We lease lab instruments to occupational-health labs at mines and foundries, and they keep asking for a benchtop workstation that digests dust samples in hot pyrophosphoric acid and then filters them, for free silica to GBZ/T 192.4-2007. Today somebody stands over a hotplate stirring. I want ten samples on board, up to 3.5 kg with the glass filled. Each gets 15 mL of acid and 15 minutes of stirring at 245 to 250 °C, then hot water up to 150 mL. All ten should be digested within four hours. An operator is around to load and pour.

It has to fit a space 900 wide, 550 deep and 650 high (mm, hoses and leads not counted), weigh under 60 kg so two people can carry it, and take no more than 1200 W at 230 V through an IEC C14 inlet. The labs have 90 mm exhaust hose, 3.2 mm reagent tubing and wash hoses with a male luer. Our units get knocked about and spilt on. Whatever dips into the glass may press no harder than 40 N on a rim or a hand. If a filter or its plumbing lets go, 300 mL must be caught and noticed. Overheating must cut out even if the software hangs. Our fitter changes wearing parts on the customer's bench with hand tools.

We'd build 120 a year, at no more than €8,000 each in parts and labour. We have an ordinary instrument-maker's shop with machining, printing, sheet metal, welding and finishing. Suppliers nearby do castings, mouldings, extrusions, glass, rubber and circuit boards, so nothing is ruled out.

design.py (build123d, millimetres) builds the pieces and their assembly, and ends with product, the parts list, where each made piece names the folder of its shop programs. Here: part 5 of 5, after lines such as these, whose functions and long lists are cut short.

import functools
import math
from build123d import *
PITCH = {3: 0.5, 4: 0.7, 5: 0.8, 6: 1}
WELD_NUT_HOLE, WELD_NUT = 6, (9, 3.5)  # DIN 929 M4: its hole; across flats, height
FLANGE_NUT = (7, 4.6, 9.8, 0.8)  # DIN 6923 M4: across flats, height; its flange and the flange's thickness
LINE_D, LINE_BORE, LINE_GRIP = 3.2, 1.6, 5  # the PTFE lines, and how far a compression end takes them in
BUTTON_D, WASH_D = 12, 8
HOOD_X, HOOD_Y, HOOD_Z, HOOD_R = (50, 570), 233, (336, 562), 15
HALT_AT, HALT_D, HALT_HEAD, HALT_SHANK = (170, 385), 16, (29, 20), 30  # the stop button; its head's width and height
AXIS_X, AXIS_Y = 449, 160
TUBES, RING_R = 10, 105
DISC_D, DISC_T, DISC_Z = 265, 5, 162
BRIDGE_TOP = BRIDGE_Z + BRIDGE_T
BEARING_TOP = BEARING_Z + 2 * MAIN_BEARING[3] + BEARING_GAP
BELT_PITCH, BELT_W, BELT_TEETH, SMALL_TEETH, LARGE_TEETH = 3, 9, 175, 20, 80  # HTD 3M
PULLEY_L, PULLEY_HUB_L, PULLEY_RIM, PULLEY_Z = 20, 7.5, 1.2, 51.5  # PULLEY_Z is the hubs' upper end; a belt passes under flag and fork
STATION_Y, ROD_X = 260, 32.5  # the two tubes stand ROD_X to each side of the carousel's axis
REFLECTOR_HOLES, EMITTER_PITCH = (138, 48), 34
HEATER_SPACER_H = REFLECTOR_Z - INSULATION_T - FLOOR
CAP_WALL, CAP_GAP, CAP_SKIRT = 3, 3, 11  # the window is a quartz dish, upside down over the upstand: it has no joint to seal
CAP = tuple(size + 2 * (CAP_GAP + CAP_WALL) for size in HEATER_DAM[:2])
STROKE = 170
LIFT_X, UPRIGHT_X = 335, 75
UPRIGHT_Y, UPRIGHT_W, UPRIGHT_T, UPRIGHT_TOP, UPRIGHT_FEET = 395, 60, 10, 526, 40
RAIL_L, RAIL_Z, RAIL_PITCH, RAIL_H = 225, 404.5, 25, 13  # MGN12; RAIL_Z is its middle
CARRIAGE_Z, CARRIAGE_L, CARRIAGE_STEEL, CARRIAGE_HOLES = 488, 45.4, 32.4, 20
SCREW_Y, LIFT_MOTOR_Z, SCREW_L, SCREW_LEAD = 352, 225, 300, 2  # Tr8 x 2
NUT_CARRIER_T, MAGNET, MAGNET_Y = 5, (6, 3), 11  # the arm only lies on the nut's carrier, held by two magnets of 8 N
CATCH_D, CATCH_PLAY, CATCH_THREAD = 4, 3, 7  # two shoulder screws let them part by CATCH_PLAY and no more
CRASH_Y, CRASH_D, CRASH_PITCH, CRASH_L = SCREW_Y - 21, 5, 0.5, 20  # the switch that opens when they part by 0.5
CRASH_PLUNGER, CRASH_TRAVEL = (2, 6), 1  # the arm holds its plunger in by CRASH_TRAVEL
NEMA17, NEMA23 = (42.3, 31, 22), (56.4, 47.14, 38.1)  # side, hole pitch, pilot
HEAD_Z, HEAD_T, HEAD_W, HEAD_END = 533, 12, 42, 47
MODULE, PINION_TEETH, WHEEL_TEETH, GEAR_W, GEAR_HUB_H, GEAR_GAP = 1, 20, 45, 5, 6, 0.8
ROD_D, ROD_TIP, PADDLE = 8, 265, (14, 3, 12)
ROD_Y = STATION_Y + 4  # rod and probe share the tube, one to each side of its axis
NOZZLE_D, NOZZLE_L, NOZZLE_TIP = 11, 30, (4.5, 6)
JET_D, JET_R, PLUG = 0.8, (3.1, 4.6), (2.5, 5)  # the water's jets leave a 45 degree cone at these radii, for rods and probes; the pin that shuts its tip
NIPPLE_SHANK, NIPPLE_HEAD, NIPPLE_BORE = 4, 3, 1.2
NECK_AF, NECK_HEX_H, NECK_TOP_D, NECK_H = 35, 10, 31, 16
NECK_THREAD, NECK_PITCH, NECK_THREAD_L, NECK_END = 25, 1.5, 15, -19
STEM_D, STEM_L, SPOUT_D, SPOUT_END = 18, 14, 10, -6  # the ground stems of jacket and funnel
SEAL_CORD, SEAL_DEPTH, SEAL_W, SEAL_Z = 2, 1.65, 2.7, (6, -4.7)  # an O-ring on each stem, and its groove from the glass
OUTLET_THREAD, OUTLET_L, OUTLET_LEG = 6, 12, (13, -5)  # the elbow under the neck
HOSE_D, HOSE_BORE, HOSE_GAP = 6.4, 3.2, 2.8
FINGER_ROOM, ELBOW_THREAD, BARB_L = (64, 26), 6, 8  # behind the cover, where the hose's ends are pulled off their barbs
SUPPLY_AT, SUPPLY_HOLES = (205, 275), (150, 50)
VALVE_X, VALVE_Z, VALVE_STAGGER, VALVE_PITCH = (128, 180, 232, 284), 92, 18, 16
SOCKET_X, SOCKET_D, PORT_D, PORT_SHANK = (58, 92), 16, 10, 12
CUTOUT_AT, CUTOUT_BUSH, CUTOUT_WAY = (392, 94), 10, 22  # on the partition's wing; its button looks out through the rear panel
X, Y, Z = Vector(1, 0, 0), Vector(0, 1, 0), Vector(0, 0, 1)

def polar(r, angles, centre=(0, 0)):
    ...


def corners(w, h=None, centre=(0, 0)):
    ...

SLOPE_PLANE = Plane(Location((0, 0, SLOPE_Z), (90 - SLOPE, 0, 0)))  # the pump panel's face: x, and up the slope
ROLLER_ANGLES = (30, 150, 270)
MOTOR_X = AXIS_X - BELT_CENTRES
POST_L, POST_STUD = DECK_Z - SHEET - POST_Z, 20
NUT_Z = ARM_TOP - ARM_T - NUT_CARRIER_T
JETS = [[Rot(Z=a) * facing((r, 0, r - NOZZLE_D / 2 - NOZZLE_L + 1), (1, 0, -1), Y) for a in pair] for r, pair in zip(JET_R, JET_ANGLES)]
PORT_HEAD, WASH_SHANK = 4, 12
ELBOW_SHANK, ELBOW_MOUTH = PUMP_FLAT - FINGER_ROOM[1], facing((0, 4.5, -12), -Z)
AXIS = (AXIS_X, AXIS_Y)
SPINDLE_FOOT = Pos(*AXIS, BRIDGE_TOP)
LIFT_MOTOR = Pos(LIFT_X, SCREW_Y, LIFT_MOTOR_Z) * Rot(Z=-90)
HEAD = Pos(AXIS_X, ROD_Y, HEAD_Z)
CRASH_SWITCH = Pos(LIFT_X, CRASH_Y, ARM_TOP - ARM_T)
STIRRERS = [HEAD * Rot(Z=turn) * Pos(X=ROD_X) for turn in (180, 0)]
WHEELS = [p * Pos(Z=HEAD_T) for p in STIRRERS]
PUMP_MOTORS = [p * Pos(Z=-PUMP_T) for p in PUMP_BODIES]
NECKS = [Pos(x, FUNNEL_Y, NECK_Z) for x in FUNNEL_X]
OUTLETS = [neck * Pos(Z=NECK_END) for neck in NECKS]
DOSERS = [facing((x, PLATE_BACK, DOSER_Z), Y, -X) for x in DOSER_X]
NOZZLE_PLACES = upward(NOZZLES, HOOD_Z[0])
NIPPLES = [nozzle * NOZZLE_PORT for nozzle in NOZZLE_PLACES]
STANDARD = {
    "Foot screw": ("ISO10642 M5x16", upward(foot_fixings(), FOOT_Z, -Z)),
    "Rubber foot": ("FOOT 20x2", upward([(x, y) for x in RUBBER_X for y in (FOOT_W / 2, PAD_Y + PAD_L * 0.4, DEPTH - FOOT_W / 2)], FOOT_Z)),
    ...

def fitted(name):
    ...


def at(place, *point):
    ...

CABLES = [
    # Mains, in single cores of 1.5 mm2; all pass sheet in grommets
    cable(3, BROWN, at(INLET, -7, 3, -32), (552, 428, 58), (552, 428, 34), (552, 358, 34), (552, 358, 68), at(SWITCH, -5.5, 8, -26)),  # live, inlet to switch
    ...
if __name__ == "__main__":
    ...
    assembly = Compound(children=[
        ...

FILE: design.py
        *fitted("Pinion set screw"),  # Pinion set screw
        *fitted("Rod set screw"),  # Rod set screw
        *fitted("Clip screw"),  # Clip screw
        *fitted("Clip standoff"),  # Clip standoff
        *fitted("Member screw"),  # Member screw
        *fitted("Tie screw"),  # Tie screw
        *fitted("Plate screw"),  # Plate screw
        *fitted("Supply screw"),  # Supply screw
        *fitted("Board standoff"),  # Board standoff
        *fitted("Board screw"),  # Board screw
        *fitted("Doser nut"),  # Doser nut
        *fitted("Doser screw"),  # Doser screw
        *fitted("Valve screw"),  # Valve screw
        *fitted("Water heater standoff"),  # Water heater standoff
        *fitted("Water heater screw"),  # Water heater screw
        *fitted("Port nut"),  # Port nut
        *fitted("Cut-out nut"),  # Cut-out nut
        *fitted("Unit screw"),  # Unit screw
        *fitted("Mains standoff"),  # Mains standoff
        *fitted("Mains plate screw"),  # Mains plate screw
        *fitted("Relay screw"),  # Relay screw
        *fitted("Small relay screw"),  # Small relay screw
        *fitted("Fork screw"),  # Fork screw
        *fitted("Earth washer"),  # Earth washer
        *fitted("Earth screw"),  # Earth screw
        *fitted("Earth stud"),  # Earth stud
        *fitted("Earth nut"),  # Earth nut
        *fitted("Small unit screw"),  # Small unit screw
        *fitted("Bracket screw"),  # Bracket screw
        *fitted("Column nut"),  # Column nut
        *fitted("Column screw"),  # Column screw
        *fitted("Wall nut"),  # Wall nut
        *fitted("Rear nut"),  # Rear nut
        *fitted("Rear screw"),  # Rear screw
        *fitted("Plenum stud"),  # Plenum stud
        *fitted("Plenum nut"),  # Plenum nut
        *fitted("Exhaust fan stud"),  # Exhaust fan stud
        *fitted("Exhaust fan nut"),  # Exhaust fan nut
        *fitted("Fume box nut"),  # Fume box nut
        *fitted("Fume box screw"),  # Fume box screw
        *fitted("Spigot nut"),  # Spigot nut
        *fitted("Spigot screw"),  # Spigot screw
        *fitted("Case fan screw"),  # Case fan screw
        *fitted("Cooling fan screw"),  # Cooling fan screw
        *fitted("Inlet screw"),  # Inlet screw
        *fitted("Inlet nut"),  # Inlet nut
        *fitted("Wash port nut"),  # Wash port nut
        *fitted("Housing washer"),  # Housing washer
        *fitted("Housing screw"),  # Housing screw
        *fitted("Carousel motor screw"),  # Carousel motor screw
        *fitted("Carousel motor washer"),  # Carousel motor washer
        *fitted("Carousel motor nut"),  # Carousel motor nut
        *fitted("Pulley set screw"),  # Pulley set screw
        *fitted("Flag screw"),  # Flag screw
        *fitted("Bridge screw"),  # Bridge screw
        *fitted("Hub screw"),  # Hub screw
        *fitted("Disc screw"),  # Disc screw
        *fitted("Hanger screw"),  # Hanger screw
        *fitted("Rest washer"),  # Rest washer
        *fitted("Rest screw"),  # Rest screw
        *fitted("Emitter screw"),  # Emitter screw
        *fitted("Cut-out screw"),  # Cut-out screw
        *fitted("Heater screw"),  # Heater screw
        *fitted("Window stud"),  # Window stud
        *fitted("Window nut"),  # Window nut
        *fitted("Vent panel screw"),  # Vent panel screw
        *fitted("Deck screw"),  # Deck screw
        *fitted("Bonding washer"),  # Bonding washer
        *fitted("Hatch nut"),  # Hatch nut
        *fitted("Hatch screw"),  # Hatch screw
        *fitted("Filter deck nut"),  # Filter deck nut
        *fitted("Filter deck screw"),  # Filter deck screw
        *fitted("Pump stud"),  # Pump stud
        *fitted("Pump washer"),  # Pump washer
        *fitted("Pump nut"),  # Pump nut
        *fitted("Pump motor screw"),  # Pump motor screw
        *fitted("Roller pin"),  # Roller pin
        *fitted("Carrier set screw"),  # Carrier set screw
        *fitted("Hood nut"),  # Hood nut
        *fitted("Hood screw"),  # Hood screw
        *fitted("Hood back screw"),  # Hood back screw
        *fitted("Guide nut"),  # Guide nut
        *fitted("Guide screw"),  # Guide screw
        *fitted("Nozzle nut"),  # Nozzle nut
        *fitted("Nozzle plug"),  # Nozzle plug
        *fitted("Display washer"),  # Display washer
        *fitted("Display nut"),  # Display nut
        *fitted("Display screw"),  # Display screw
        *fitted("Screen screw"),  # Screen screw
        *fitted("Display back screw"),  # Display back screw
    ])

    # ---- What the shop needs to know
    def copies(name, count=None):
        return [f"{name}-{k + 1}" for k in range(count or len(STANDARD[name][1]))]

    def thread(d, pitch, start, end, male=False):
        return {"male": male, "d": d, "pitch": pitch, "from": list(start), "to": list(end)}

    def tappings(d, points, start, end):
        return [thread(d, PITCH[d], (x, y, start), (x, y, end)) for x, y in points]

    def made(name, material, finish, **more):
        return {name: {"folder": name.lower().replace(" ", "_"), "material": material, "finish": finish, **more}}

    def bought(name, sold_as, material, finish, grams, **more):
        return {name: {"bought": sold_as, "material": material, "finish": finish, "grams": grams, **more}}

    def motor(name, rotor, sold_as, grams, threads=(), rotor_threads=()):
        return bought(name, sold_as, "laminated steel", "black paint", 0.75 * grams, threads=list(threads)) | bought(rotor, sold_as, "stainless steel 303", "ground steel", 0.25 * grams, threads=list(rotor_threads))

    def on_panel(name, sold_as, material, finish, grams, d, pitch, length):
        return bought(name, sold_as, material, finish, grams, threads=[thread(d, pitch, (0, 0, 0), (0, 0, -length), True)])

    def panel_nut(name, sold_as, material, finish, grams, d, pitch, height):
        return bought(name, sold_as, material, finish, grams, threads=[thread(d, pitch, (0, 0, 0), (0, 0, height))])

    STEEL, ALUMINIUM, SHEET_ALUMINIUM, STAINLESS = "steel DC01", "aluminium 6061-T6", "aluminium 5052-H32", "stainless steel 304"
    WHITE, DARK = "white paint", "#2e2b26 paint"
    NEMA17_THREADS = tappings(3, corners(NEMA17[1]), 0, -4.5)
    LEAD_SCREW = "lead screw stepper motor 17 x 48, Tr8 x 2, 300 long, 0.55 N m, 2 A"
    RAIL = "profile rail and carriage miniature 12, long, 225 long, 3.72 kN"
    DOSER = "peristaltic dosing pump with 42 mm stepper, 24 V 1.2 A, 0.42 N m, FKM hose, compression ends for 3.2 tube"
    ROCKER = "mains rocker with neon lamp, two poles, 250 V 16 A, snap-in"
    FLOW_HEATER = "flow-through water heater 230 V 300 W with thermostat, thermal fuse, sealed terminal cap and compression ends for 3.2 tube"
    MAINS_FILTER = "mains filter 250 V 10 A"
    HEATER_CONNECTOR = "keyed ceramic plug and socket, 3 poles, 250 V 10 A, 300 C"
    CRASH_UNIT = "sprung plunger limit switch M5 x 0.5, 20 long, sealed, closed when pressed, 1 N, 24 V 20 mA"
    POWER_SUPPLY = "enclosed power supply 24 V 350 W, 14.6 A, 215 x 115 x 30, with terminal cover"
    RUSTPROOF = {  # what acid or heat reaches
        "stainless steel": ("Rest screw", "Emitter screw", "Cut-out screw", "Heater screw", "Deck screw", "Hood screw", "Guide screw", "Nozzle nut", "Nozzle plug",
                            "Fume box screw", "Exhaust fan nut", "Port nut"),
        "blackened steel": ("Disc screw", "Hanger screw", "Spigot screw"),
    }
    pieces = {}
    for entry in [
        *(made(name, STEEL, WHITE) for name in ("Filter deck", "Pump panel", "Vent panel", "Carousel deck", "Deck front", "Column shell", "Column wall", "Rear panel", "Hood shell", "Hood face", "Hood back", "Switch plate", "Side hatch")),
        *(made(name, ALUMINIUM, DARK) for name in ("Base plate", "Foot bar", "Foot pad", "Display bracket")),
        *(made(name, STAINLESS, DARK) for name in ("Spigot flange", "Spigot tube")),
        *(made(name, "stainless steel 316", WHITE) for name in ("Fume box", "Fume box lid")),  # bare inside
        made("Display bezel", "PA12", DARK),
        made("Display back", SHEET_ALUMINIUM, DARK),
        *(made(name, SHEET_ALUMINIUM, "#e4e4e4 paint") for name in ("Notice plate", "Nameplate", "Pump label", "Hood label")),
        *(made(name, ALUMINIUM, "aluminium") for name in ("Left upright", "Lift upright", "Cross member", "Frame tie", "Bridge spacer", "Bearing housing", "Bearing spacer", "Shaft spacer", "Carousel hub", "Lift arm", "Head plate", "Mains plate")),
        made("Electrics plate", SHEET_ALUMINIUM, "aluminium"),
        *(made(name, STAINLESS, "stainless steel") for name in ("Fluids plate", "Partition", "Port bracket", "Reflector", "Tube rest", "Home flag")),
        *(made(name, "mild steel S235", "zinc steel") for name in ("Bridge", "Motor mount", "Nut carrier", "Display backing")),
        *(made(name, "stainless steel 303", "stainless steel") for name in ("Carousel shaft", "Rest hanger", "Nut guide", "Stirrer spindle")),
        made("Deck post", ALUMINIUM, "aluminium", threads=[thread(5, PITCH[5], (0, 0, -1.6), (0, 0, -POST_STUD), True)]),
        *(made(name, "stainless steel 316", "stainless steel") for name in ("Spill tray", "Heater dam", "Window clamp", "Spindle dam", "Post boss", "Drip tray", "Pump tray", "Line tray", "Funnel tray", "Funnel drain", "Fume box back", "Plenum", "Plenum face", "Plenum drain")),
        *(made(name, "stainless steel 316", "stainless steel", threads=[thread(5, PITCH[5], (0, 0, 1.6), (0, 0, 5), True)]) for name in ("Dosing nozzle", "Rinse nozzle")),
        made("Carousel disc", ALUMINIUM, "black paint"),  # the coat is PTFE
        made("Heat break", "phenolic laminate", "black plastic"),
        *(made(name, "PTFE", "white plastic") for name in ("Slinger", "Guide plate", "Paper support")),
        made("Funnel neck", "PTFE", "white plastic", threads=[thread(NECK_THREAD, NECK_PITCH, (0, 0, -3), (0, 0, -NECK_THREAD_L), True)]),
        made("Neck ring", "silicone", "#4a0a0a rubber"),
        made("Plenum gasket", "rubber EPDM", "black rubber"),
        made("Fume box seal", "foam", "black rubber"),  # closed-cell EPDM
        made("Stirrer wheel", "acetal (POM)", "white plastic"),
        made("Stirrer pinion", "brass C360", "brass"),
        *(made(name, "acetal (POM)", "black plastic") for name in ("Pump body", "Roller")),
        made("Roller carrier", ALUMINIUM, "black anodised aluminium"),
        made("Pump cover", "acrylic", "clear"),
        made("Pump boss", "PA6", "#26221c plastic"),
        made("Controller board", "FR4", "green plastic"),
        motor("Carousel motor", "Carousel rotor", "57 mm hybrid stepper motor with plug socket, 56 long, 1.2 N m, 1.4 A", 700),
        motor("Lift motor", "Lead screw", LEAD_SCREW, 460, NEMA17_THREADS, [thread(8, SCREW_LEAD, (0, 0, 3), (0, 0, SCREW_L), True)]),
        bought("Lift nut", LEAD_SCREW, "brass", "brass", 14, threads=[thread(8, SCREW_LEAD, (0, 0, -5), (0, 0, 10))]),
        motor("Stirrer motor", "Stirrer rotor", "42 mm hybrid stepper motor with plug socket, 20 long, 0.14 N m, 1 A", 140, NEMA17_THREADS),
        motor("Pump motor", "Pump rotor", "42 mm hybrid stepper motor with plug socket, 60 long, 0.65 N m, 1.4 A", 500, NEMA17_THREADS),
        bought("Reagent pump", DOSER, "laminated steel", "black plastic", 340),
        bought("Reagent rotor", DOSER, "acetal", "white plastic", 40),
        bought("Lift rail", RAIL, "bearing steel", "ground steel", 146),
        bought("Lift carriage", RAIL, "bearing steel", "ground steel", 54, threads=tappings(3, corners(CARRIAGE_HOLES), RAIL_H, RAIL_H - 3.5)),
        bought("Rubber stop", "screw-on rubber buffer 12 x 12 with steel bush, M5", "rubber", "black rubber", 2),
        bought("Lift sensor", "inductive proximity sensor 8 x 8 x 28, range 2.5, 24 V, NPN", "PBT", "yellow plastic", 12),
        bought("Crash switch", CRASH_UNIT, "stainless steel", "stainless steel", 4, threads=[thread(CRASH_D, CRASH_PITCH, (0, 0, -CRASH_TRAVEL), (0, 0, -CRASH_TRAVEL - CRASH_L), True)]),
        bought("Crash plunger", CRASH_UNIT, "stainless steel", "stainless steel", 0.2),
        panel_nut("Crash switch nut", "lock nut M5 x 0.5", "stainless steel", "stainless steel", 0.5, CRASH_D, CRASH_PITCH, 2.5),
        bought("Carousel pulley", "timing pulley HTD 3M, 80 teeth, 9 mm belt, bore 16, keyway", "aluminium 6061", "aluminium", 155),
        bought("Motor pulley", "timing pulley HTD 3M, 20 teeth, 9 mm belt, bore 8", "aluminium 6061", "aluminium", 10, threads=[thread(4, PITCH[4], (0, 4, PULLEY_HUB_L / 2), (0, 8, PULLEY_HUB_L / 2))]),
        bought("Belt", f"timing belt round-tooth {BELT_PITCH} mm, {BELT_W} wide, endless, {BELT_TEETH * BELT_PITCH} long, {BELT_TEETH} teeth", "rubber", "black rubber", 10, flexible=True),
        bought("Key", "parallel key DIN 6885 A 5 x 5 x 14", "steel", "steel", 2.5),
        bought("Housing circlip", "bore circlip DIN 472 42 x 1.75, groove 44.5 x 1.85", "spring steel", "blackened spring steel", 5.4),
        bought("Shaft circlip", "shaft circlip DIN 471 20 x 1.2, groove 19 x 1.3", "spring steel", "blackened spring steel", 1.3),
        bought("Hub washer", "large washer 5.5 x 20 x 2", "stainless steel", "stainless steel", 4.5),
        bought("Tray spacer", "hexagon standoff M5 x 40, male and female", "stainless steel", "stainless steel", 17, threads=[thread(5, PITCH[5], (0, 0, 0), (0, 0, -8), True), *tappings(5, [(0, 0)], 40, 30)]),
        bought("Heater spacer", f"hexagon standoff M4 x {HEATER_SPACER_H}, male and female", "stainless steel", "stainless steel", 7, threads=[thread(4, PITCH[4], (0, 0, 0), (0, 0, -8), True), *tappings(4, [(0, 0)], HEATER_SPACER_H, HEATER_SPACER_H - 10)]),
        bought("Insulation", "calcium silicate board 10 thick, cut to size", "ceramic", "#d8d2c0 plastic", 90),
        # About 63 W of each reach the tube over it, which needs 43 W to come to 250 C in ten minutes and loses about 20 W
        bought("Infrared heater", "ceramic infrared heater 60 x 60 with insulated back, 230 V 300 W, 900 C", "ceramic", "#d9c9a8 ceramic", 100, threads=tappings(4, polar(EMITTER_PITCH / 2, (0, 180)), 0, 9)),
        bought("Heater window", f"fused quartz dish {CAP[0]} x {CAP[1]} x {CAP_WALL + CAP_SKIRT}, wall {CAP_WALL}, clear to infrared, 1100 C", "glass", "clear", 135),
        bought("Heater socket", HEATER_CONNECTOR, "ceramic", "white ceramic", 14),
        bought("Heater plug", HEATER_CONNECTOR, "ceramic", "white ceramic", 8),
        on_panel("Thermal cut-out", "capillary temperature limiter, reset by hand, opens at 320 C, 250 V 16 A, bush M10 x 1", "steel", "zinc steel", 60, CUTOUT_BUSH, 1, -7.5),
        bought("Cut-out bulb", "bulb 6 x 56 on a fixing plate, of the capillary temperature limiter", "stainless steel", "stainless steel", 16),
        bought("Temperature probe", "Pt1000 temperature probe 4 x 251 with a tip of 1.5 x 30, rigid and straight, PFA-coated, in an M4 gland", "stainless steel 316", "stainless steel", 20, threads=[thread(4, PITCH[4], (0, 0, 0), (0, 0, 8), True)]),
        bought("Cable clip", "nylon P-clip 7, M4", "PA6", "black plastic", 1.5),
        bought("Sample tube", "borosilicate digestion tube 44 x 170 with a tail of 36, 200 mL", "glass", "clear", 77),
        bought("Stirring rod", "borosilicate stirring rod 8 x 260 with paddle", "glass", "clear", 29),
        bought("Funnel", "borosilicate filter funnel 106, 60 degrees, with a seat for a filter cone, ground stem 10", "glass", "clear", 150),
        bought("Funnel jacket", "borosilicate funnel jacket 106, ground stem 18", "glass", "clear", 125),
        panel_nut("Neck nut", "polypropylene lock nut M25 x 1.5", "PP", "white plastic", 3, NECK_THREAD, NECK_PITCH, 6),
        bought("Pump hose", "peristaltic pump hose 3.2 x 1.6, FKM", "rubber FKM", "black rubber", 7, tube=HOSE_D, flexible=True),
        bought("Hose clip", "spring band hose clip 6", "stainless spring steel 301", "stainless steel", 0.5),
        bought("Hose elbow", "swivel elbow M6 with a barb for 3.2 bore and a compression end for 3.2 tube, PVDF", "PVDF", "white plastic", 2, threads=[thread(ELBOW_THREAD, PITCH[6], (0, 0, 0), (0, -ELBOW_SHANK, 0), True)]),
        bought("Outlet elbow", "swivel elbow M6 with a compression end for 3.2 tube, PVDF", "PVDF", "white plastic", 2, threads=[thread(OUTLET_THREAD, PITCH[6], (0, 0, 0), (0, 0, OUTLET_L), True)]),
        bought("Drain elbow", "weld-in elbow 12 with a barb for 6 bore", "stainless steel 316", "stainless steel", 25),
        on_panel("Nozzle nipple", "barbed nipple M4 for 1.6 bore, with thread sealant, PEEK", "PEEK", "#b8a88c plastic", 0.2, 4, PITCH[4], NIPPLE_SHANK),
        on_panel("Cover screw", "knurled thumb screw M3 x 16, blue anodised", "aluminium", "#5560d0 paint", 0.7, 3, PITCH[3], 16),
        bought("Valve", "3-way PTFE solenoid valve, 24 V 2.6 W, compression ends for 3.2 tube", "PTFE and steel", "white plastic", 110, threads=tappings(3, polar(VALVE_PITCH / 2, (0, 180)), 0, 7)),
        on_panel("Bottle port", "bulkhead union M10 x 1 with two compression ends for 3.2 tube, PVDF", "PVDF", "white plastic", 3, PORT_D, 1, PORT_SHANK),
        on_panel("Drain port", "bulkhead union M10 x 1 with two barbs for 6 bore, PVDF", "PVDF", "white plastic", 3, PORT_D, 1, PORT_SHANK),
        on_panel("Wash port", "bulkhead M8, valved female luer to a compression end for 3.2 tube, PVDF", "PVDF", "white plastic", 1.5, WASH_D, 1.25, WASH_SHANK),
        on_panel("Wash button", "sealed push button 12, momentary, 24 V 2 A", "aluminium", "black plastic", 7, BUTTON_D, 1, 12),
        panel_nut("Button nut", "panel nut M12 x 1", "brass", "nickel", 1.2, BUTTON_D, 1, 2.5),
        on_panel("Stop button", "sealed mushroom stop button 16, latching, two opening contacts, 24 V 1 A", "PA6", "red plastic", 22, HALT_D, 1, 12),
        panel_nut("Stop nut", "panel nut M16 x 1", "brass", "nickel", 2.8, HALT_D, 1, 3),
        on_panel("Signal socket", "circular panel socket GX16, 6 poles", "zinc", "nickel", 12, SOCKET_D, 1, 10),
        panel_nut("Socket nut", "panel nut M16 x 1", "brass", "nickel", 2.8, SOCKET_D, 1, 3),
        bought("Water heater", FLOW_HEATER, "stainless steel 316", "stainless steel", 450),
        bought("Heater terminals", FLOW_HEATER, "PBT", "black plastic", 15),
        bought("Mains filter", MAINS_FILTER, "steel", "nickel", 110),
        bought("Filter terminals", MAINS_FILTER, "PA6", "black plastic", 2),
        bought("Terminal strip", "terminal strip, 6 poles with three jumpers, 400 V 20 A", "PA6", "white plastic", 42),
        bought("Safety relay", "power relay, 2 poles, 250 V 25 A, coil 24 V", "PBT", "black plastic", 90),
        bought("Solid state relay", "solid state relay 25 A, 24 to 380 V AC, control 3 to 32 V DC", "potted plastic", "grey plastic", 103),
        bought("Leak sensor", "optical leak sensor 24 V with side lead, to screw or stick on", "PVC", "blue plastic", 10),
        bought("Home sensor", "slotted optical sensor, gap 5, 24 V", "PC", "black plastic", 4),
        bought("Earth tag", "ring terminal M4 for the earth wire", "copper", "tin", 1),
        bought("Power supply", POWER_SUPPLY, "aluminium", "aluminium", 760, threads=tappings(4, corners(*SUPPLY_HOLES), 0, 4.5)),
        bought("Supply cover", POWER_SUPPLY, "PC", "clear", 3),
        bought("Touch screen", "serial touch display 6 inch, 24 V 3 W", "glass", "#b4dcd4 plastic", 190),
        bought("Mains inlet", "IEC appliance inlet C14, 10 A, with fuse, screwed, 6.3 mm tabs", "PA6", "black plastic", 18),
        bought("Mains switch", ROCKER, "PA6", "black plastic", 12),
        bought("Switch rocker", ROCKER, "PC", "red plastic", 4),
        bought("Exhaust fan", "ball-bearing fan 80 mm with ribbed corners, 24 V 4.8 W, coated against acid", "PBT", "black plastic", 80),
        bought("Case fan", "ball-bearing fan 80 mm, 24 V 4.8 W", "PBT", "black plastic", 70),
        bought("Cooling fan", "ball-bearing fan 60 mm, 24 V 2 W", "PBT", "black plastic", 50),
        bought("Hood grommet", "rubber grommet 20 x 15 x 3", "rubber", "black rubber", 2, flexible=True),
        bought("Grommet", "rubber grommet 20 x 15 x 1.5", "silicone", "black rubber", 2, flexible=True),
        bought("Line grommet", "rubber grommet 12 x 8 x 1.5", "rubber", "white rubber", 1, flexible=True),
        bought("Plenum grommet", "rubber grommet 12 x 8 x 1", "rubber", "black rubber", 1, flexible=True),
        bought("Cable bush", "ribbed nylon cable bush 9 x 7 x 21.5", "PA6", "black plastic", 0.6),
        {f"{name} seal": {"bought": f"ORING {d}x{SEAL_CORD}", "material": "rubber FKM"} for name, d in (("Stem", STEM_D), ("Spout", SPOUT_D))},
        {f"{name} bearing {ring}": {"bought": f"BEARING {size}"} for name, size in (("Main", 6004), ("Spindle", 688)) for ring in ("outer", "inner")},
        {name: {"bought": sold_as} for name, (sold_as, _) in STANDARD.items()},
        {name: {"bought": STANDARD[name][0], "material": STAINLESS, "finish": finish} for finish, names in RUSTPROOF.items() for name in names},
        *(bought(name, "toothed lock washer DIN 6798 A 4.3", "stainless steel", "stainless steel", 0.1) for name in ("Rest washer", "Bonding washer", "Earth washer")),
        on_panel("Rod set screw", "set screw M4 x 4 with a nylon tip for the glass", "stainless steel", "stainless steel", 0.3, 4, PITCH[4], 4),
        on_panel("Catch screw", f"shoulder screw ISO 7379 {CATCH_D} x {NUT_CARRIER_T + CATCH_PLAY}, M3", "steel", "blackened steel", 2, 3, PITCH[3], CATCH_THREAD),
        # In stainless sheet, studs and nuts are welded, or are of the hardened kind that clinches it
        bought("Window stud", "weld stud ISO 13918 PT M4 x 8", "stainless steel 316", "stainless steel", 0.8, threads=[thread(4, PITCH[4], (0, 0, 1), (0, 0, 8), True)]),
        panel_nut("Window nut", "hexagon flange nut DIN 6923 M4", "stainless steel 316", "stainless steel", 1.1, 4, PITCH[4], FLANGE_NUT[1]),
        bought("Exhaust fan stud", "weld-in stud M4 x 35", "stainless steel 316", "stainless steel", 3, threads=[thread(4, PITCH[4], (0, 0, 10), (0, 0, 35), True)]),
        *(panel_nut(name, "hexagon weld nut DIN 929 M4", "stainless steel 316", "stainless steel", 1.1, 4, PITCH[4], WELD_NUT[1]) for name in ("Spigot nut", "Fume box nut")),
        {name: {"bought": STANDARD[name][0], "material": "stainless steel 420", "finish": "stainless steel"} for name in ("Doser nut", "Water heater standoff")},
    ]:
        pieces |= entry

    def put(names, way=None, travel=30, **more):
        """One step of the assembly; a name without a number stands for its first copy."""
        names = [n if n[0] == "@" or n.rpartition("-")[2].isdigit() else f"{n}-1" for n in ([names] if isinstance(names, str) else names)]
        return {"put": names, **({"from": [round(v, 5) for v in way], "travel": travel} if way is not None else {}), **more}

    def drive(name, numbers=None, travel=50, back=False):
        """The steps that put in copies of a standard part, each along its own axis."""
        ways = {}
        for k, place in enumerate(STANDARD[name][1], 1):
            if numbers is None or k in numbers:
                ways.setdefault(tuple(round(v, 5) for v in Plane(place).z_dir * (-1 if back else 1)), []).append(f"{name}-{k}")
        return [put(names, way, travel) for way, names in ways.items()]

    def group(name, *steps):
        return {"group": name, "steps": [s for step in steps for s in (step if isinstance(step, list) else [step])]}

    def among(k, each_has):
        return range((k - 1) * each_has + 1, k * each_has + 1)

    def bearing(name, k):
        return [f"{name} bearing outer-{k}", f"{name} bearing inner-{k}"]

    OUT = SLOPE_PLANE.z_dir  # along the suction pumps' axes

    def pump_steps(k):
        rollers = [put(f"Roller-{n}", SLOPE_PLANE.from_local_coords(way) - SLOPE_PLANE.origin) for n, way in zip(among(k, 3), polar(1, ROLLER_ANGLES))]
        return [
            group(f"carrier {k}", put(f"Roller carrier-{k}"), rollers, drive("Roller pin", among(k, 3), 25)),
            group(f"pump {k}", put(f"Pump body-{k}"), put([f"Pump motor-{k}", f"Pump rotor-{k}"], -OUT), drive("Pump motor screw", among(k, 4)), put(f"@carrier {k}", OUT), drive("Carrier set screw", [k]),
                  put([f"Hose elbow-{n}" for n in among(k, 2)], SLOPE_PLANE.y_dir, 20), put(f"Pump hose-{k}", in_place="threaded"), put([f"Hose clip-{n}" for n in among(k, 2)], along=f"Pump hose-{k}")),
            group(f"cover {k}", put(f"Pump cover-{k}"), put(f"Pump boss-{k}", OUT)),
        ]

    def stirrer_steps(k):
        return [*(put(bearing("Spindle", n), Z) for n in among(k, 2)), put(f"Stirrer spindle-{k}", -Z), put(f"Stirrer wheel-{k}", Z), put(f"Spindle clip-{k}", -Plane(WHEELS[k - 1]).x_dir, 12),
                *drive("Wheel set screw", [k]), put(f"Stirring rod-{k}", -Z), *drive("Rod set screw", [k])]

    order = group(
        "machine",
        # plinth and frame
        put("Base plate"), put(copies("Foot bar", 2) + copies("Foot pad", 2), -Z), drive("Foot screw"), drive("Rubber foot", back=True),
        put(["Left upright", "Lift upright"], Z), drive("Upright screw"), put("Cross member", Y), drive("Member screw"), put(copies("Frame tie", 2), -Y), drive("Tie screw"),
        # lift
        put("Lift rail", -Y), drive("Rail screw"), put("Lift carriage", Z, 70), put(copies("Rubber stop", 2) + copies("Lift sensor", 2), -Y), drive("Stop screw"), drive("Sensor screw"),
        group("lift drive", put(["Lift motor", "Lead screw"]), put("Motor mount", Z, 320), drive("Lift motor screw"), put("Nut guide", Z), drive("Nut guide screw")),
        group("nut", put("Nut carrier"), put("Lift nut", -Z), drive("Lift nut screw"), put(["Crash switch", "Crash plunger"], -Z), put("Crash switch nut", -Z)),
        group("arm", put("Lift arm"), drive("Arm magnet")),
        put("@lift drive", -Y, 80), drive("Mount screw"), put("@nut", Z, 40), put("@arm", Z, 70), drive("Carriage screw"), drive("Catch screw"),
        # electrics and liquids
        group("electrics", put("Electrics plate"), drive("Board standoff", back=True), put(["Power supply", "Supply cover"], Y), drive("Supply screw"), put("Controller board", Y), drive("Board screw")),
        group("fluids", put("Fluids plate"), drive("Doser nut"), drive("Water heater standoff", back=True), [put([f"Reagent pump-{k}", f"Reagent rotor-{k}"], Y, 60) for k in (1, 2, 3)], drive("Doser screw"),
              put(copies("Valve", 4), Y), drive("Valve screw"), put(["Water heater", "Heater terminals"], -Y, 50), drive("Water heater screw")),
        group("ports", put("Port bracket"), put([*copies("Bottle port", 7), "Drain port", *copies("Signal socket", 2)], Y), drive("Port nut"), put(copies("Socket nut", 2), -Y)),
        put(["Mains filter", *copies("Filter terminals", 2)], Z, 60), drive("Unit screw"),
        put("Partition", Z, 60), put("@ports", Z, 60), drive("Bracket screw"), put("Grommet-2", X), put("Thermal cut-out", -Y), drive("Cut-out nut"),
        put("@electrics", Y, 80), put("@fluids", Y, 140), drive("Plate screw"),
        # column
        group("spigot", put("Spigot flange"), put("Spigot tube", X), drive("Exhaust fan stud", back=True), put("Exhaust fan", -X, 40), drive("Exhaust fan nut")),
        group("plenum face", put("Plenum face"), drive("Fume box nut")),
        group("plenum", put("Plenum"), drive("Spigot nut", travel=20), put("@plenum face", -Y), put("Plenum drain", -Y), put("Plenum gasket", X), put("Plenum grommet", Y)),
        group("wall", put("Column wall"), drive("Wall nut"), drive("Plenum stud", back=True), drive("Earth stud", [1], back=True), drive("Mains standoff", back=True)),
        group("column", put("Column shell"), drive("Rear nut"), drive("Column nut"), put("Switch plate", -X), put("@wall", -Y), put("Earth tag-5", Y), drive("Earth washer", [5]), drive("Earth nut", [1]),
              put(["Wash button", "Wash port", "Line grommet"], -Y), put("Button nut", Y), drive("Wash port nut"),
              put("@plenum", path=[[0, 15, 0], [-40, 0, 0], [0, 200, 0]]), drive("Plenum nut"), put("@spigot", X, 40), drive("Spigot screw"),
              put(["Mains switch", "Switch rocker"], X, 40), put("Mains inlet", X, 40), drive("Inlet screw"), drive("Inlet nut")),
        put("@column", -Y, 500), drive("Column screw"), put("Grommet-1", -Y), put("Grommet-3", -Y),
        # mains, from the rear, with the column on
        group("mains", put("Mains plate"), put(["Terminal strip", *copies("Safety relay", 2), *copies("Solid state relay", 3)], Y, 60), drive("Relay screw"), drive("Small relay screw")),
        put("@mains", Y, 150), drive("Mains plate screw"), put(copies("Earth tag", 4), Z), drive("Earth washer", range(1, 5)), drive("Earth screw"),
        # carousel
        # the bearings are pressed on by their inner rings while the shaft's collar stands on the anvil; their outer rings then slide into the housing
        group("shaft", put("Carousel shaft"), put(bearing("Main", 2), -Z, 80), put("Shaft spacer", -Z, 70), put("Bearing spacer", -Z, 70), put(bearing("Main", 1), -Z, 50), put("Shaft circlip", -Z, 40)),
        group("spindle", put("Bearing housing"), put("@shaft", Z, 90), put("Housing circlip", Z, 60),
              put("Bridge", -Z, 40), drive("Housing washer"), drive("Housing screw"), put(copies("Key", 2), X, 10), put("Carousel pulley", -Z), put(["Carousel motor", "Carousel rotor"], Z), drive("Carousel motor screw"), drive("Carousel motor washer"), drive("Carousel motor nut"),
              put("Motor pulley", -Z), drive("Pulley set screw"), put("Belt", in_place="wound"), put("Home flag", -Z), put("Hub washer-2", -Z), drive("Flag screw"), put("Home sensor", -X, 20), drive("Fork screw")),
        put(copies("Bridge spacer", 4), Z), put("@spindle", Z, 120), drive("Bridge screw"), put(["Heater socket", "Heater plug"], Z), drive("Small unit screw"), put(copies("Heater spacer", 4), Z),
        group("tray", put("Spill tray"), put("Heater dam", Z), put("Heater dam-2", Z), put(["Spindle dam", *copies("Post boss", 4)], Z), put("Drain elbow", -Z), drive("Window stud")),
        put("Vent panel", Z, 120), drive("Bonding washer", range(1, 5)), drive("Vent panel screw"), [put([f"Tray spacer-{k}", f"Tray spacer-{k + 2}"], path=[[0, 0, 90], [0, -330, 0]]) for k in (2, 1)],
        put("@tray", path=[[0, 0, 44.5], [0, -13, 0], [0, 0, 42], [0, -320, 0]]),
        [put([f"Deck post-{k}", f"Deck post-{k + 2}"], path=[[0, 0, 50], [0, -330, 0]]) for k in (2, 1)],
        put("Slinger", Z, 60), put("Carousel hub", Z, 50), put("Hub washer", Z), drive("Hub screw"), put("Heat break", Z),
        # the emitters go in, and come out, from above, with tray, posts and hub in place
        group("heater", put("Reflector"), put(copies("Infrared heater", 2), Z, 45), drive("Emitter screw"), put("Cut-out bulb", -Z), drive("Cut-out screw"), put("Insulation", -Z)),
        put("@heater", Z, 150), drive("Heater screw"), put("Heater window", Z), put(copies("Window clamp", 2), Z), drive("Window nut"),
        group("rack", put("Carousel disc"), put(copies("Rest hanger", 3), -Z), drive("Hanger screw"), put("Tube rest", -Z), drive("Rest washer"), drive("Rest screw")),
        put("@rack", path=[[0, 0, 6], [0, -6, 0], [0, 0, 55], [0, -330, 0]]), drive("Disc screw"),
        group("carousel cover", put("Carousel deck"), put("Deck front", -Y), put("Notice plate", -Y)),
        # filter deck
        group("pump tray", put("Pump tray"), put("Line tray", Y), put("Leak sensor", Z)), put("@pump tray", Z),
        group("funnel tray", put("Funnel tray"), put("Funnel drain", -Z)),
        pump_steps(1), pump_steps(2),
        group("filter module", put("Pump panel"), drive("Pump stud", back=True), put("Filter deck", Y, 60), drive("Filter deck nut"), drive("Hatch nut"),
              [put(f"@pump {k}", -OUT, 45) for k in (1, 2)], drive("Pump washer"), drive("Pump nut"), [put(f"@cover {k}", OUT) for k in (1, 2)], put(copies("Cover screw", 6), OUT),
              put("@funnel tray", Z), put(copies("Neck ring", 2), Z), put(copies("Funnel neck", 2), Z, 40), put(copies("Neck nut", 2), -Z, 27), put(copies("Outlet elbow", 2), -Z, 13), put(copies("Spout seal", 2), Z), put(copies("Stem seal", 2), Z),
              put("Cooling fan", -X, 20), drive("Cooling fan screw"), put(copies("Pump label", 2), -Y)),
        put("@filter module", path=[[0, -3, 0], [0, 0, 170]]), drive("Filter deck screw"),
        put("@carousel cover", path=[[0, 0, 2], [0, -330, 0]]), drive("Bonding washer", range(5, 9)), drive("Deck screw"), put("Nameplate", -Y),
        group("fume box", put("Fume box back"), put("Fume box", -Y), put("Fume box lid", Z)),
        put("Fume box seal", -Y), put("@fume box", -Y, 40), drive("Fume box screw"), put(copies("Sample tube", TUBES), Z, 180),
        # head and hood
        group("hood floor", put("Hood back"), drive("Hood nut"), drive("Guide nut"), put(["Rinse nozzle", "Dosing nozzle"], -Z), drive("Nozzle plug", back=True), drive("Nozzle nut"), put(copies("Nozzle nipple", 2), Y, 20),
              put("Guide plate", Z), drive("Guide screw"), drive("Clip standoff", back=True), put("Cable clip-2", -Y), drive("Clip screw", [2])),
        put("@hood floor", -Y, 120), drive("Hood back screw"), put("Hood grommet", -Y), drive("Head dowel"),
        group("head", put("Head plate"), put(["Stirrer motor", "Stirrer rotor"], -Z), drive("Stirrer motor screw"), put("Stirrer pinion", Z), drive("Pinion set screw"), stirrer_steps(1), stirrer_steps(2),
              put(copies("Temperature probe", 2), -Z), put("Cable clip", Z), drive("Clip screw", [1])),
        put("@head", Z, 310), drive("Head screw"),
        group("hood", put("Hood shell"), put("Hood face", -Y), put("Stop button", -Y), put("Stop nut", Y), put("Hood label", X), put("Display bracket", -X), put("Display backing", X), put("Cable bush", X), put("Display bezel", -X),
              drive("Display screw"), drive("Display washer"), drive("Display nut"), put("Touch screen", Y), drive("Screen screw"), put("Display back", Y), drive("Display back screw")),
        put("@hood", -Y, 120), drive("Hood screw"),
        group("rear", put("Rear panel"), put("Case fan", -Y), drive("Case fan screw"), drive("Earth stud", [2], back=True), put("Earth tag-6", -Y), drive("Earth washer", [6]), drive("Earth nut", [2])),
        group("drip tray", put("Drip tray"), put("Leak sensor-2", Z)), put("@drip tray", Y, 170),
        put("@rear", Y, 60), drive("Rear screw"), put("Side hatch", -X), drive("Hatch screw"),
        put(copies("Funnel jacket", 2), Z), put(copies("Funnel", 2), Z, 100), put(copies("Paper support", 2), Z, 90),
    )["steps"]

    def joined(how, host, names):
        return [[name, f"{host}-1", how] for name in names]

    def paired(how, name, count, host, each_has=1):
        return [[f"{name}-{k + 1}", f"{host}-{k // each_has + 1}", how] for k in range(count)]

    joins = [
        # TIG corner seams, ground flush; the switch plate is spot welded
        *([f"{a}-1", f"{b}-1", "weld"] for a, b in [("Pump panel", "Filter deck"), ("Deck front", "Carousel deck"), ("Column wall", "Column shell"), ("Fume box", "Fume box back"), ("Fume box lid", "Fume box"), ("Switch plate", "Column shell"), ("Hood face", "Hood shell"), ("Spigot tube", "Spigot flange")]),
        *joined("weld", "Spill tray", [*copies("Heater dam", 2), "Spindle dam-1", "Drain elbow-1", *copies("Post boss", 4)]),  # sealed all round
        *joined("weld", "Heater dam", ["Heater dam-2"]),  # likewise
        *joined("weld", "Plenum face", ["Plenum-1", "Plenum drain-1"]),  # likewise
        *joined("weld", "Pump tray", ["Line tray-1"]),  # sealed round the notch
        *joined("weld", "Funnel tray", ["Funnel drain-1"]),  # sealed all round
        *joined("weld", "Plenum", copies("Spigot nut")),  # projection welds
        *joined("weld", "Plenum face", copies("Fume box nut")),  # likewise
        *joined("weld", "Spigot flange", copies("Exhaust fan stud")),  # plug welds, ground flush
        *joined("weld", "Spill tray", copies("Window stud")),  # stud welds, with no hole in the tray
        *joined("press", "Rinse nozzle", copies("Nozzle plug")),
        *joined("press", "Column wall", [*copies("Wall nut"), *copies("Plenum stud"), *copies("Mains standoff"), "Earth stud-1"]),
        *joined("press", "Column shell", copies("Rear nut") + copies("Column nut")),
        *joined("press", "Rear panel", ["Earth stud-2"]),
        *joined("press", "Fluids plate", copies("Doser nut") + copies("Water heater standoff")),
        *joined("press", "Filter deck", copies("Filter deck nut") + copies("Hatch nut")),
        *joined("press", "Pump panel", copies("Pump stud")),
        *joined("press", "Hood back", copies("Hood nut") + copies("Guide nut") + copies("Clip standoff")),
        *joined("press", "Electrics plate", copies("Board standoff")),
        *joined("press", "Display bracket", ["Cable bush-1"]),
        *joined("press", "Lift arm", copies("Head dowel")),
        *joined("press", "Head plate", copies("Spindle bearing outer", 4)),
        *joined("press", "Carousel shaft", ["Slinger-1", *copies("Main bearing inner", 2)]),
        *paired("press", "Roller pin", 6, "Roller carrier", 3),
        *paired("press", "Hose elbow", 4, "Pump hose", 2),
        *paired("clamp", "Hose clip", 4, "Pump hose", 2),
        *paired("glue", "Pump boss", 2, "Pump cover"),
        *joined("glue", "Lift arm", copies("Arm magnet")),
        # Thread lock on the screws of what turns
        *joined("glue", "Carousel shaft", ["Flag screw-1", "Hub screw-1"]),
        *joined("glue", "Carousel hub", copies("Disc screw")),
        *paired("glue", "Hanger screw", 3, "Rest hanger"),
        *paired("glue", "Carrier set screw", 2, "Roller carrier"),
        *paired("glue", "Pulley set screw", 1, "Motor pulley"),
        *paired("glue", "Pinion set screw", 1, "Stirrer pinion"),
        # Self-adhesive feet, plates, gasket and sensor
        *([foot, f"{host}", "glue"] for foot, host in zip(copies("Rubber foot"), ["Foot bar-1", "Foot pad-1", "Foot bar-2", "Foot bar-1", "Foot pad-2", "Foot bar-2"])),
        *joined("glue", "Pump panel", copies("Pump label", 2)),
        *joined("glue", "Plenum", ["Plenum gasket-1"]),
        *joined("glue", "Drip tray", ["Leak sensor-2"]),
        *joined("glue", "Pump tray", ["Leak sensor-1"]),
        *joined("glue", "Plenum face", ["Fume box seal-1"]),
        *([f"{a}-1", f"{b}-1", "glue"] for a, b in [("Notice plate", "Deck front"), ("Nameplate", "Vent panel"), ("Hood label", "Hood shell")]),
        *([f"{a}-1", f"{b}-1", "snap"] for a, b in [("Mains switch", "Switch plate"), ("Housing circlip", "Bearing housing"), ("Shaft circlip", "Carousel shaft")]),
        *paired("snap", "Spindle clip", 2, "Stirrer spindle"),
        *joined("rests", "Base plate", ["Drip tray-1", "Pump tray-1"]),
        *(["Heater window-1", half, "rests"] for half in copies("Heater dam", 2)),
        *joined("rests", "Tube rest", copies("Sample tube", TUBES)),
        *paired("rests", "Funnel jacket", 2, "Funnel neck"),
        *paired("rests", "Funnel", 2, "Funnel jacket"),
        *paired("rests", "Paper support", 2, "Funnel"),
    ]

    SIDES, REAGENTS = ("left", "right"), ("acid", "water", "rinse")

    bodies = {
        "frame": ["Base plate-1"],
        "carousel": ["Carousel shaft-1", "Shaft spacer-1", "Shaft circlip-1", "Carousel pulley-1", "Home flag-1", "Flag screw-1", "Slinger-1", "Carousel hub-1", *copies("Hub washer", 2), "Hub screw-1", "Heat break-1", "Carousel disc-1", "Tube rest-1",
                     *copies("Main bearing inner", 2), *copies("Key", 2), *copies("Rest hanger", 3), *copies("Disc screw"), *copies("Hanger screw"), *copies("Rest screw"), *copies("Rest washer"), *copies("Sample tube", TUBES)],
        "carousel rotor": ["Carousel rotor-1", "Motor pulley-1", "Pulley set screw-1"],
        "head": ["Lift carriage-1", "Lift arm-1", *copies("Arm magnet"), *copies("Catch screw"), "Head plate-1", "Stirrer motor-1", "Cable clip-1", "Clip screw-1", *copies("Carriage screw"), *copies("Head dowel"), *copies("Head screw"),
                 *copies("Stirrer motor screw"), *copies("Spindle bearing outer", 4), *copies("Temperature probe", 2)],
        "lead screw": ["Lead screw-1"],
        "nut": ["Nut carrier-1", "Lift nut-1", *copies("Lift nut screw"), "Crash switch-1", "Crash switch nut-1"],
        "crash plunger": ["Crash plunger-1"],
        "stirrer rotor": ["Stirrer rotor-1", "Stirrer pinion-1", "Pinion set screw-1"],
        **{f"{s} stirrer": [*(f"{n}-{k}" for n in ("Stirrer spindle", "Stirrer wheel", "Spindle clip", "Wheel set screw", "Stirring rod", "Rod set screw")), *(f"Spindle bearing inner-{n}" for n in among(k, 2))] for k, s in enumerate(SIDES, 1)},
        **{f"{s} pump": [*(f"{n}-{k}" for n in ("Pump rotor", "Roller carrier", "Carrier set screw")), *(f"{name}-{n}" for name in ("Roller", "Roller pin") for n in among(k, 3))] for k, s in enumerate(SIDES, 1)},
        **{f"{r} pump": [f"Reagent rotor-{k}"] for k, r in enumerate(REAGENTS, 1)},
    }

    def hinge(name, on, place):
        return {"name": name, "type": "hinge", "on": on, "moves": name, "at": list(place.position), "axis": list(Plane(place).z_dir)}

    GEARING, STEP = WHEEL_TEETH / PINION_TEETH, 360 / TUBES
    product = {
        "name": "Free-silica pretreatment and filtration workstation",
        "yearly": 120,
        "pieces": pieces,
        "bodies": bodies,
        "joins": joins,
        "joints": [
            hinge("carousel", "frame", SPINDLE_FOOT * Pos(Z=BEARING_TOP / 2)),
            hinge("carousel rotor", "frame", Pos(MOTOR_X, AXIS_Y, BRIDGE_TOP)),
            {"name": "lift", "type": "slide", "on": "frame", "moves": "head", "at": [LIFT_X, UPRIGHT_Y - RAIL_H / 2, CARRIAGE_Z], "axis": [0, 0, 1], "range": [-STROKE, 0]},
            hinge("lead screw", "frame", LIFT_MOTOR),
            {"name": "break-away", "type": "slide", "on": "head", "moves": "nut", "at": [LIFT_X, SCREW_Y, NUT_Z], "axis": [0, 0, 1], "range": [-CATCH_PLAY, 0], "holds_by": ["Lift nut-1", "Lead screw-1"]},  # the nut stands on its self-locking screw, and the head lies on it
            {"name": "crash plunger", "type": "slide", "on": "nut", "moves": "crash plunger", "at": list(CRASH_SWITCH.position), "axis": [0, 0, 1], "range": [0, CRASH_TRAVEL]},
            hinge("stirrer rotor", "head", HEAD),
            *(hinge(f"{s} stirrer", "head", place * Pos(Z=HEAD_T / 2)) for s, place in zip(SIDES, STIRRERS)),
            *(hinge(f"{s} pump", "frame", place) for s, place in zip(SIDES, PUMP_MOTORS)),
            *(hinge(f"{r} pump", "frame", place) for r, place in zip(REAGENTS, DOSERS)),
        ],
        "stops": [
            *({"joint": "lift", "at": end, "between": ["Lift carriage-1", stop]} for end, stop in zip((0, -STROKE), copies("Rubber stop", 2))),
            *({"joint": "break-away", "at": end, "between": ["Nut carrier-1", stop]} for end, stop in ((0, "Lift arm-1"), (-CATCH_PLAY, "Catch screw-1"))),
        ],
        "followers": [{"joint": "crash plunger", "between": ["Crash plunger-1", "Lift arm-1"], "toward": 1}],
        "couples": [
            {"follows": "carousel rotor", "drive": "carousel", "between": ["Motor pulley-1", "Carousel pulley-1"], "belt": "Belt-1"},
            {"follows": "lead screw", "drive": "lift", "ratio": -360 / SCREW_LEAD, "between": ["Lead screw-1", "Lift nut-1"], "unit": True},
            {"follows": "stirrer rotor", "drive": "left stirrer", "ratio": -GEARING, "between": ["Stirrer pinion-1", "Stirrer wheel-1"]},
            {"follows": "right stirrer", "drive": "stirrer rotor", "ratio": -1 / GEARING, "between": ["Stirrer wheel-2", "Stirrer pinion-1"]},
        ],
        # Peak is the motor's holding torque through its gearing; the lift's driver is set to half its motor's current. Rated is what is left at speed.
        # The lift has its force upwards only: downwards the head bears with its weight of 10 N and the magnets' 16 N, then the crash switch opens and bars the steps down
        "drives": [
            {"joint": "carousel", "by": ["Carousel motor-1", "Carousel rotor-1"], "rated": 2.4, "peak": 4.5, "speed": 60},
            {"joint": "lift", "by": ["Lift motor-1", "Lead screw-1"], "rated": 130, "peak": 260, "speed": 20},
            {"joint": "left stirrer", "by": ["Stirrer motor-1", "Stirrer rotor-1"], "rated": 0.15, "peak": 0.3, "speed": 360},
            *({"joint": f"{s} pump", "by": [f"Pump motor-{k}", f"Pump rotor-{k}"], "rated": 0.4, "peak": 0.65, "speed": 1800} for k, s in enumerate(SIDES, 1)),
            *({"joint": f"{r} pump", "by": [f"Reagent pump-{k}", f"Reagent rotor-{k}"], "rated": 0.21, "peak": 0.42, "speed": 900} for k, r in enumerate(REAGENTS, 1)),
        ],
        "tools": [
            {"on": "Carousel disc-1", "at": [*AXIS, DISC_Z + DISC_T], "payload_kg": 3.5},
            {"on": "Stirring rod-1", "at": [AXIS_X - ROD_X, ROD_Y, ROD_TIP], "payload_kg": 0.1},
        ],
        # Rails
        #   230 V, 5.2 A: inlet with a T 6.3 A fuse, two-pole rocker, filter, terminal strip. The rocker cuts everything, the fans too
        #   Earth: the inlet's lead alone on its screw in the base plate; further screws for column, rear panel and strip (supply, water heater); toothed washers on all
        #   230 V, switched: strip, safety relay, then a solid-state relay for the water heater (1.3 A); from the safety relay on through the emitter relay and the cut-out
        #     to a solid-state relay for each emitter (1.3 A each) and the emitters' plug
        #   24 V, 14.6 A: the enclosed supply, through the board's 7.5 A fuse, for motors, valves, fans, relays, sensors and display
        #   5 V, 0.5 A: the board's converter, for the controller, the probes and the data link
        # Loads and inputs, each on the keyed plug and the cable of its own name; plugs of one series and pin count have one pin-out
        #   Stepper modules A1 to A8 (DRV8825, 1.4 A rms and 2 A peak at most; plugs 3 A), each with an enable line of its own: lift, carousel, rinse pump, right pump, water pump, acid pump, left pump, stirrers
        #   Low-side switches with flyback diodes: exhaust, case and cooling fans, safety relay, emitter relay, three solid-state relays, four valves
        #   Inputs behind diodes: upper and lower lift sensors, home fork, leak sensors of pump tray and drip tray. Plain inputs: crash switch, wash button, four bottle floats
        #   Converter MCP3424: both Pt1000 probes, each for its own emitter. Serial line: display. RS-485: data link. No motor has a brake or an encoder
        #   Without the controller: the emitter relay closes only while the lower sensor sees the head, so that the probes are in the tubes; if a probe passes 265 C or breaks,
        #     a latch drops both relays until the rocker has been off; gates bar the carousel's steps unless the head is up, and the lift's steps down while the crash switch is open.
        #     The stop button breaks the coils' feed of both relays and of a third on the board, which feeds the stepper modules, and sets the latch and another for the third, so that its release starts nothing; the fans run on
        # Liquids come from bottles behind the machine: 85 % phosphoric acid, which turns pyrophosphoric in the hot tube; water; dilute hydrochloric acid.
        # The operator pours each tube into a funnel, and washes the paper with a hand hose on the wash port. Bottles, hose and paper are left out
        # Plugs on the cables' ends and the ties that gather them into looms are left out
        "cables": CABLES,
        "order": order,
        "show": [
            {"move": {"carousel": STEP}, "seconds": 0.5},
            {"move": {"acid pump": 360}, "seconds": 0.4},
            {"move": {"carousel": 2 * STEP}, "seconds": 0.5},
            {"move": {"acid pump": 720}, "seconds": 0.4},
            {"move": {"lift": -STROKE}, "seconds": 1.2},
            {"move": {"left stirrer": 360}, "seconds": 0.8, "steady": True},
            {"move": {"left stirrer": 720, "water pump": 720}, "seconds": 0.8, "steady": True},
            {"move": {"lift": 0, "water pump": 1440}, "seconds": 1.2},
            {"move": {"carousel": 6 * STEP, "left pump": 720, "right pump": 720, "rinse pump": 360}, "seconds": 1.4},
        ],
        "spec": {
            "size": [None, None, HOOD_Z[1]],
            "grams": 51000,
            "volts": 230,
            "watts": 1200,
            "hot": {**dict.fromkeys(copies("Infrared heater", 2), 900), "Heater window-1": 450, "Water heater-1": 80},  # while the tubes heat up
            "flows": [
                *({"of": "water", "in": list(at(neck, 0, 0, NECK_H)), "out": list(at(elbow, 0, OUTLET_LEG[0] - 1, OUTLET_LEG[1])), "bore": LINE_BORE} for neck, elbow in zip(NECKS, OUTLETS)),
                {"of": "water", "in": list(at(NIPPLES[0], 0, 0, NIPPLE_HEAD)), "out": list(at(NOZZLE_PLACES[0] * JETS[0][0], 0, 0, 0)), "bore": JET_D},
                {"of": "water", "in": list(at(NIPPLES[1], 0, 0, NIPPLE_HEAD)), "out": list(at(NOZZLE_PLACES[1], 0, 0, -NOZZLE_L)), "bore": NIPPLE_BORE},
            ],
        },
    }
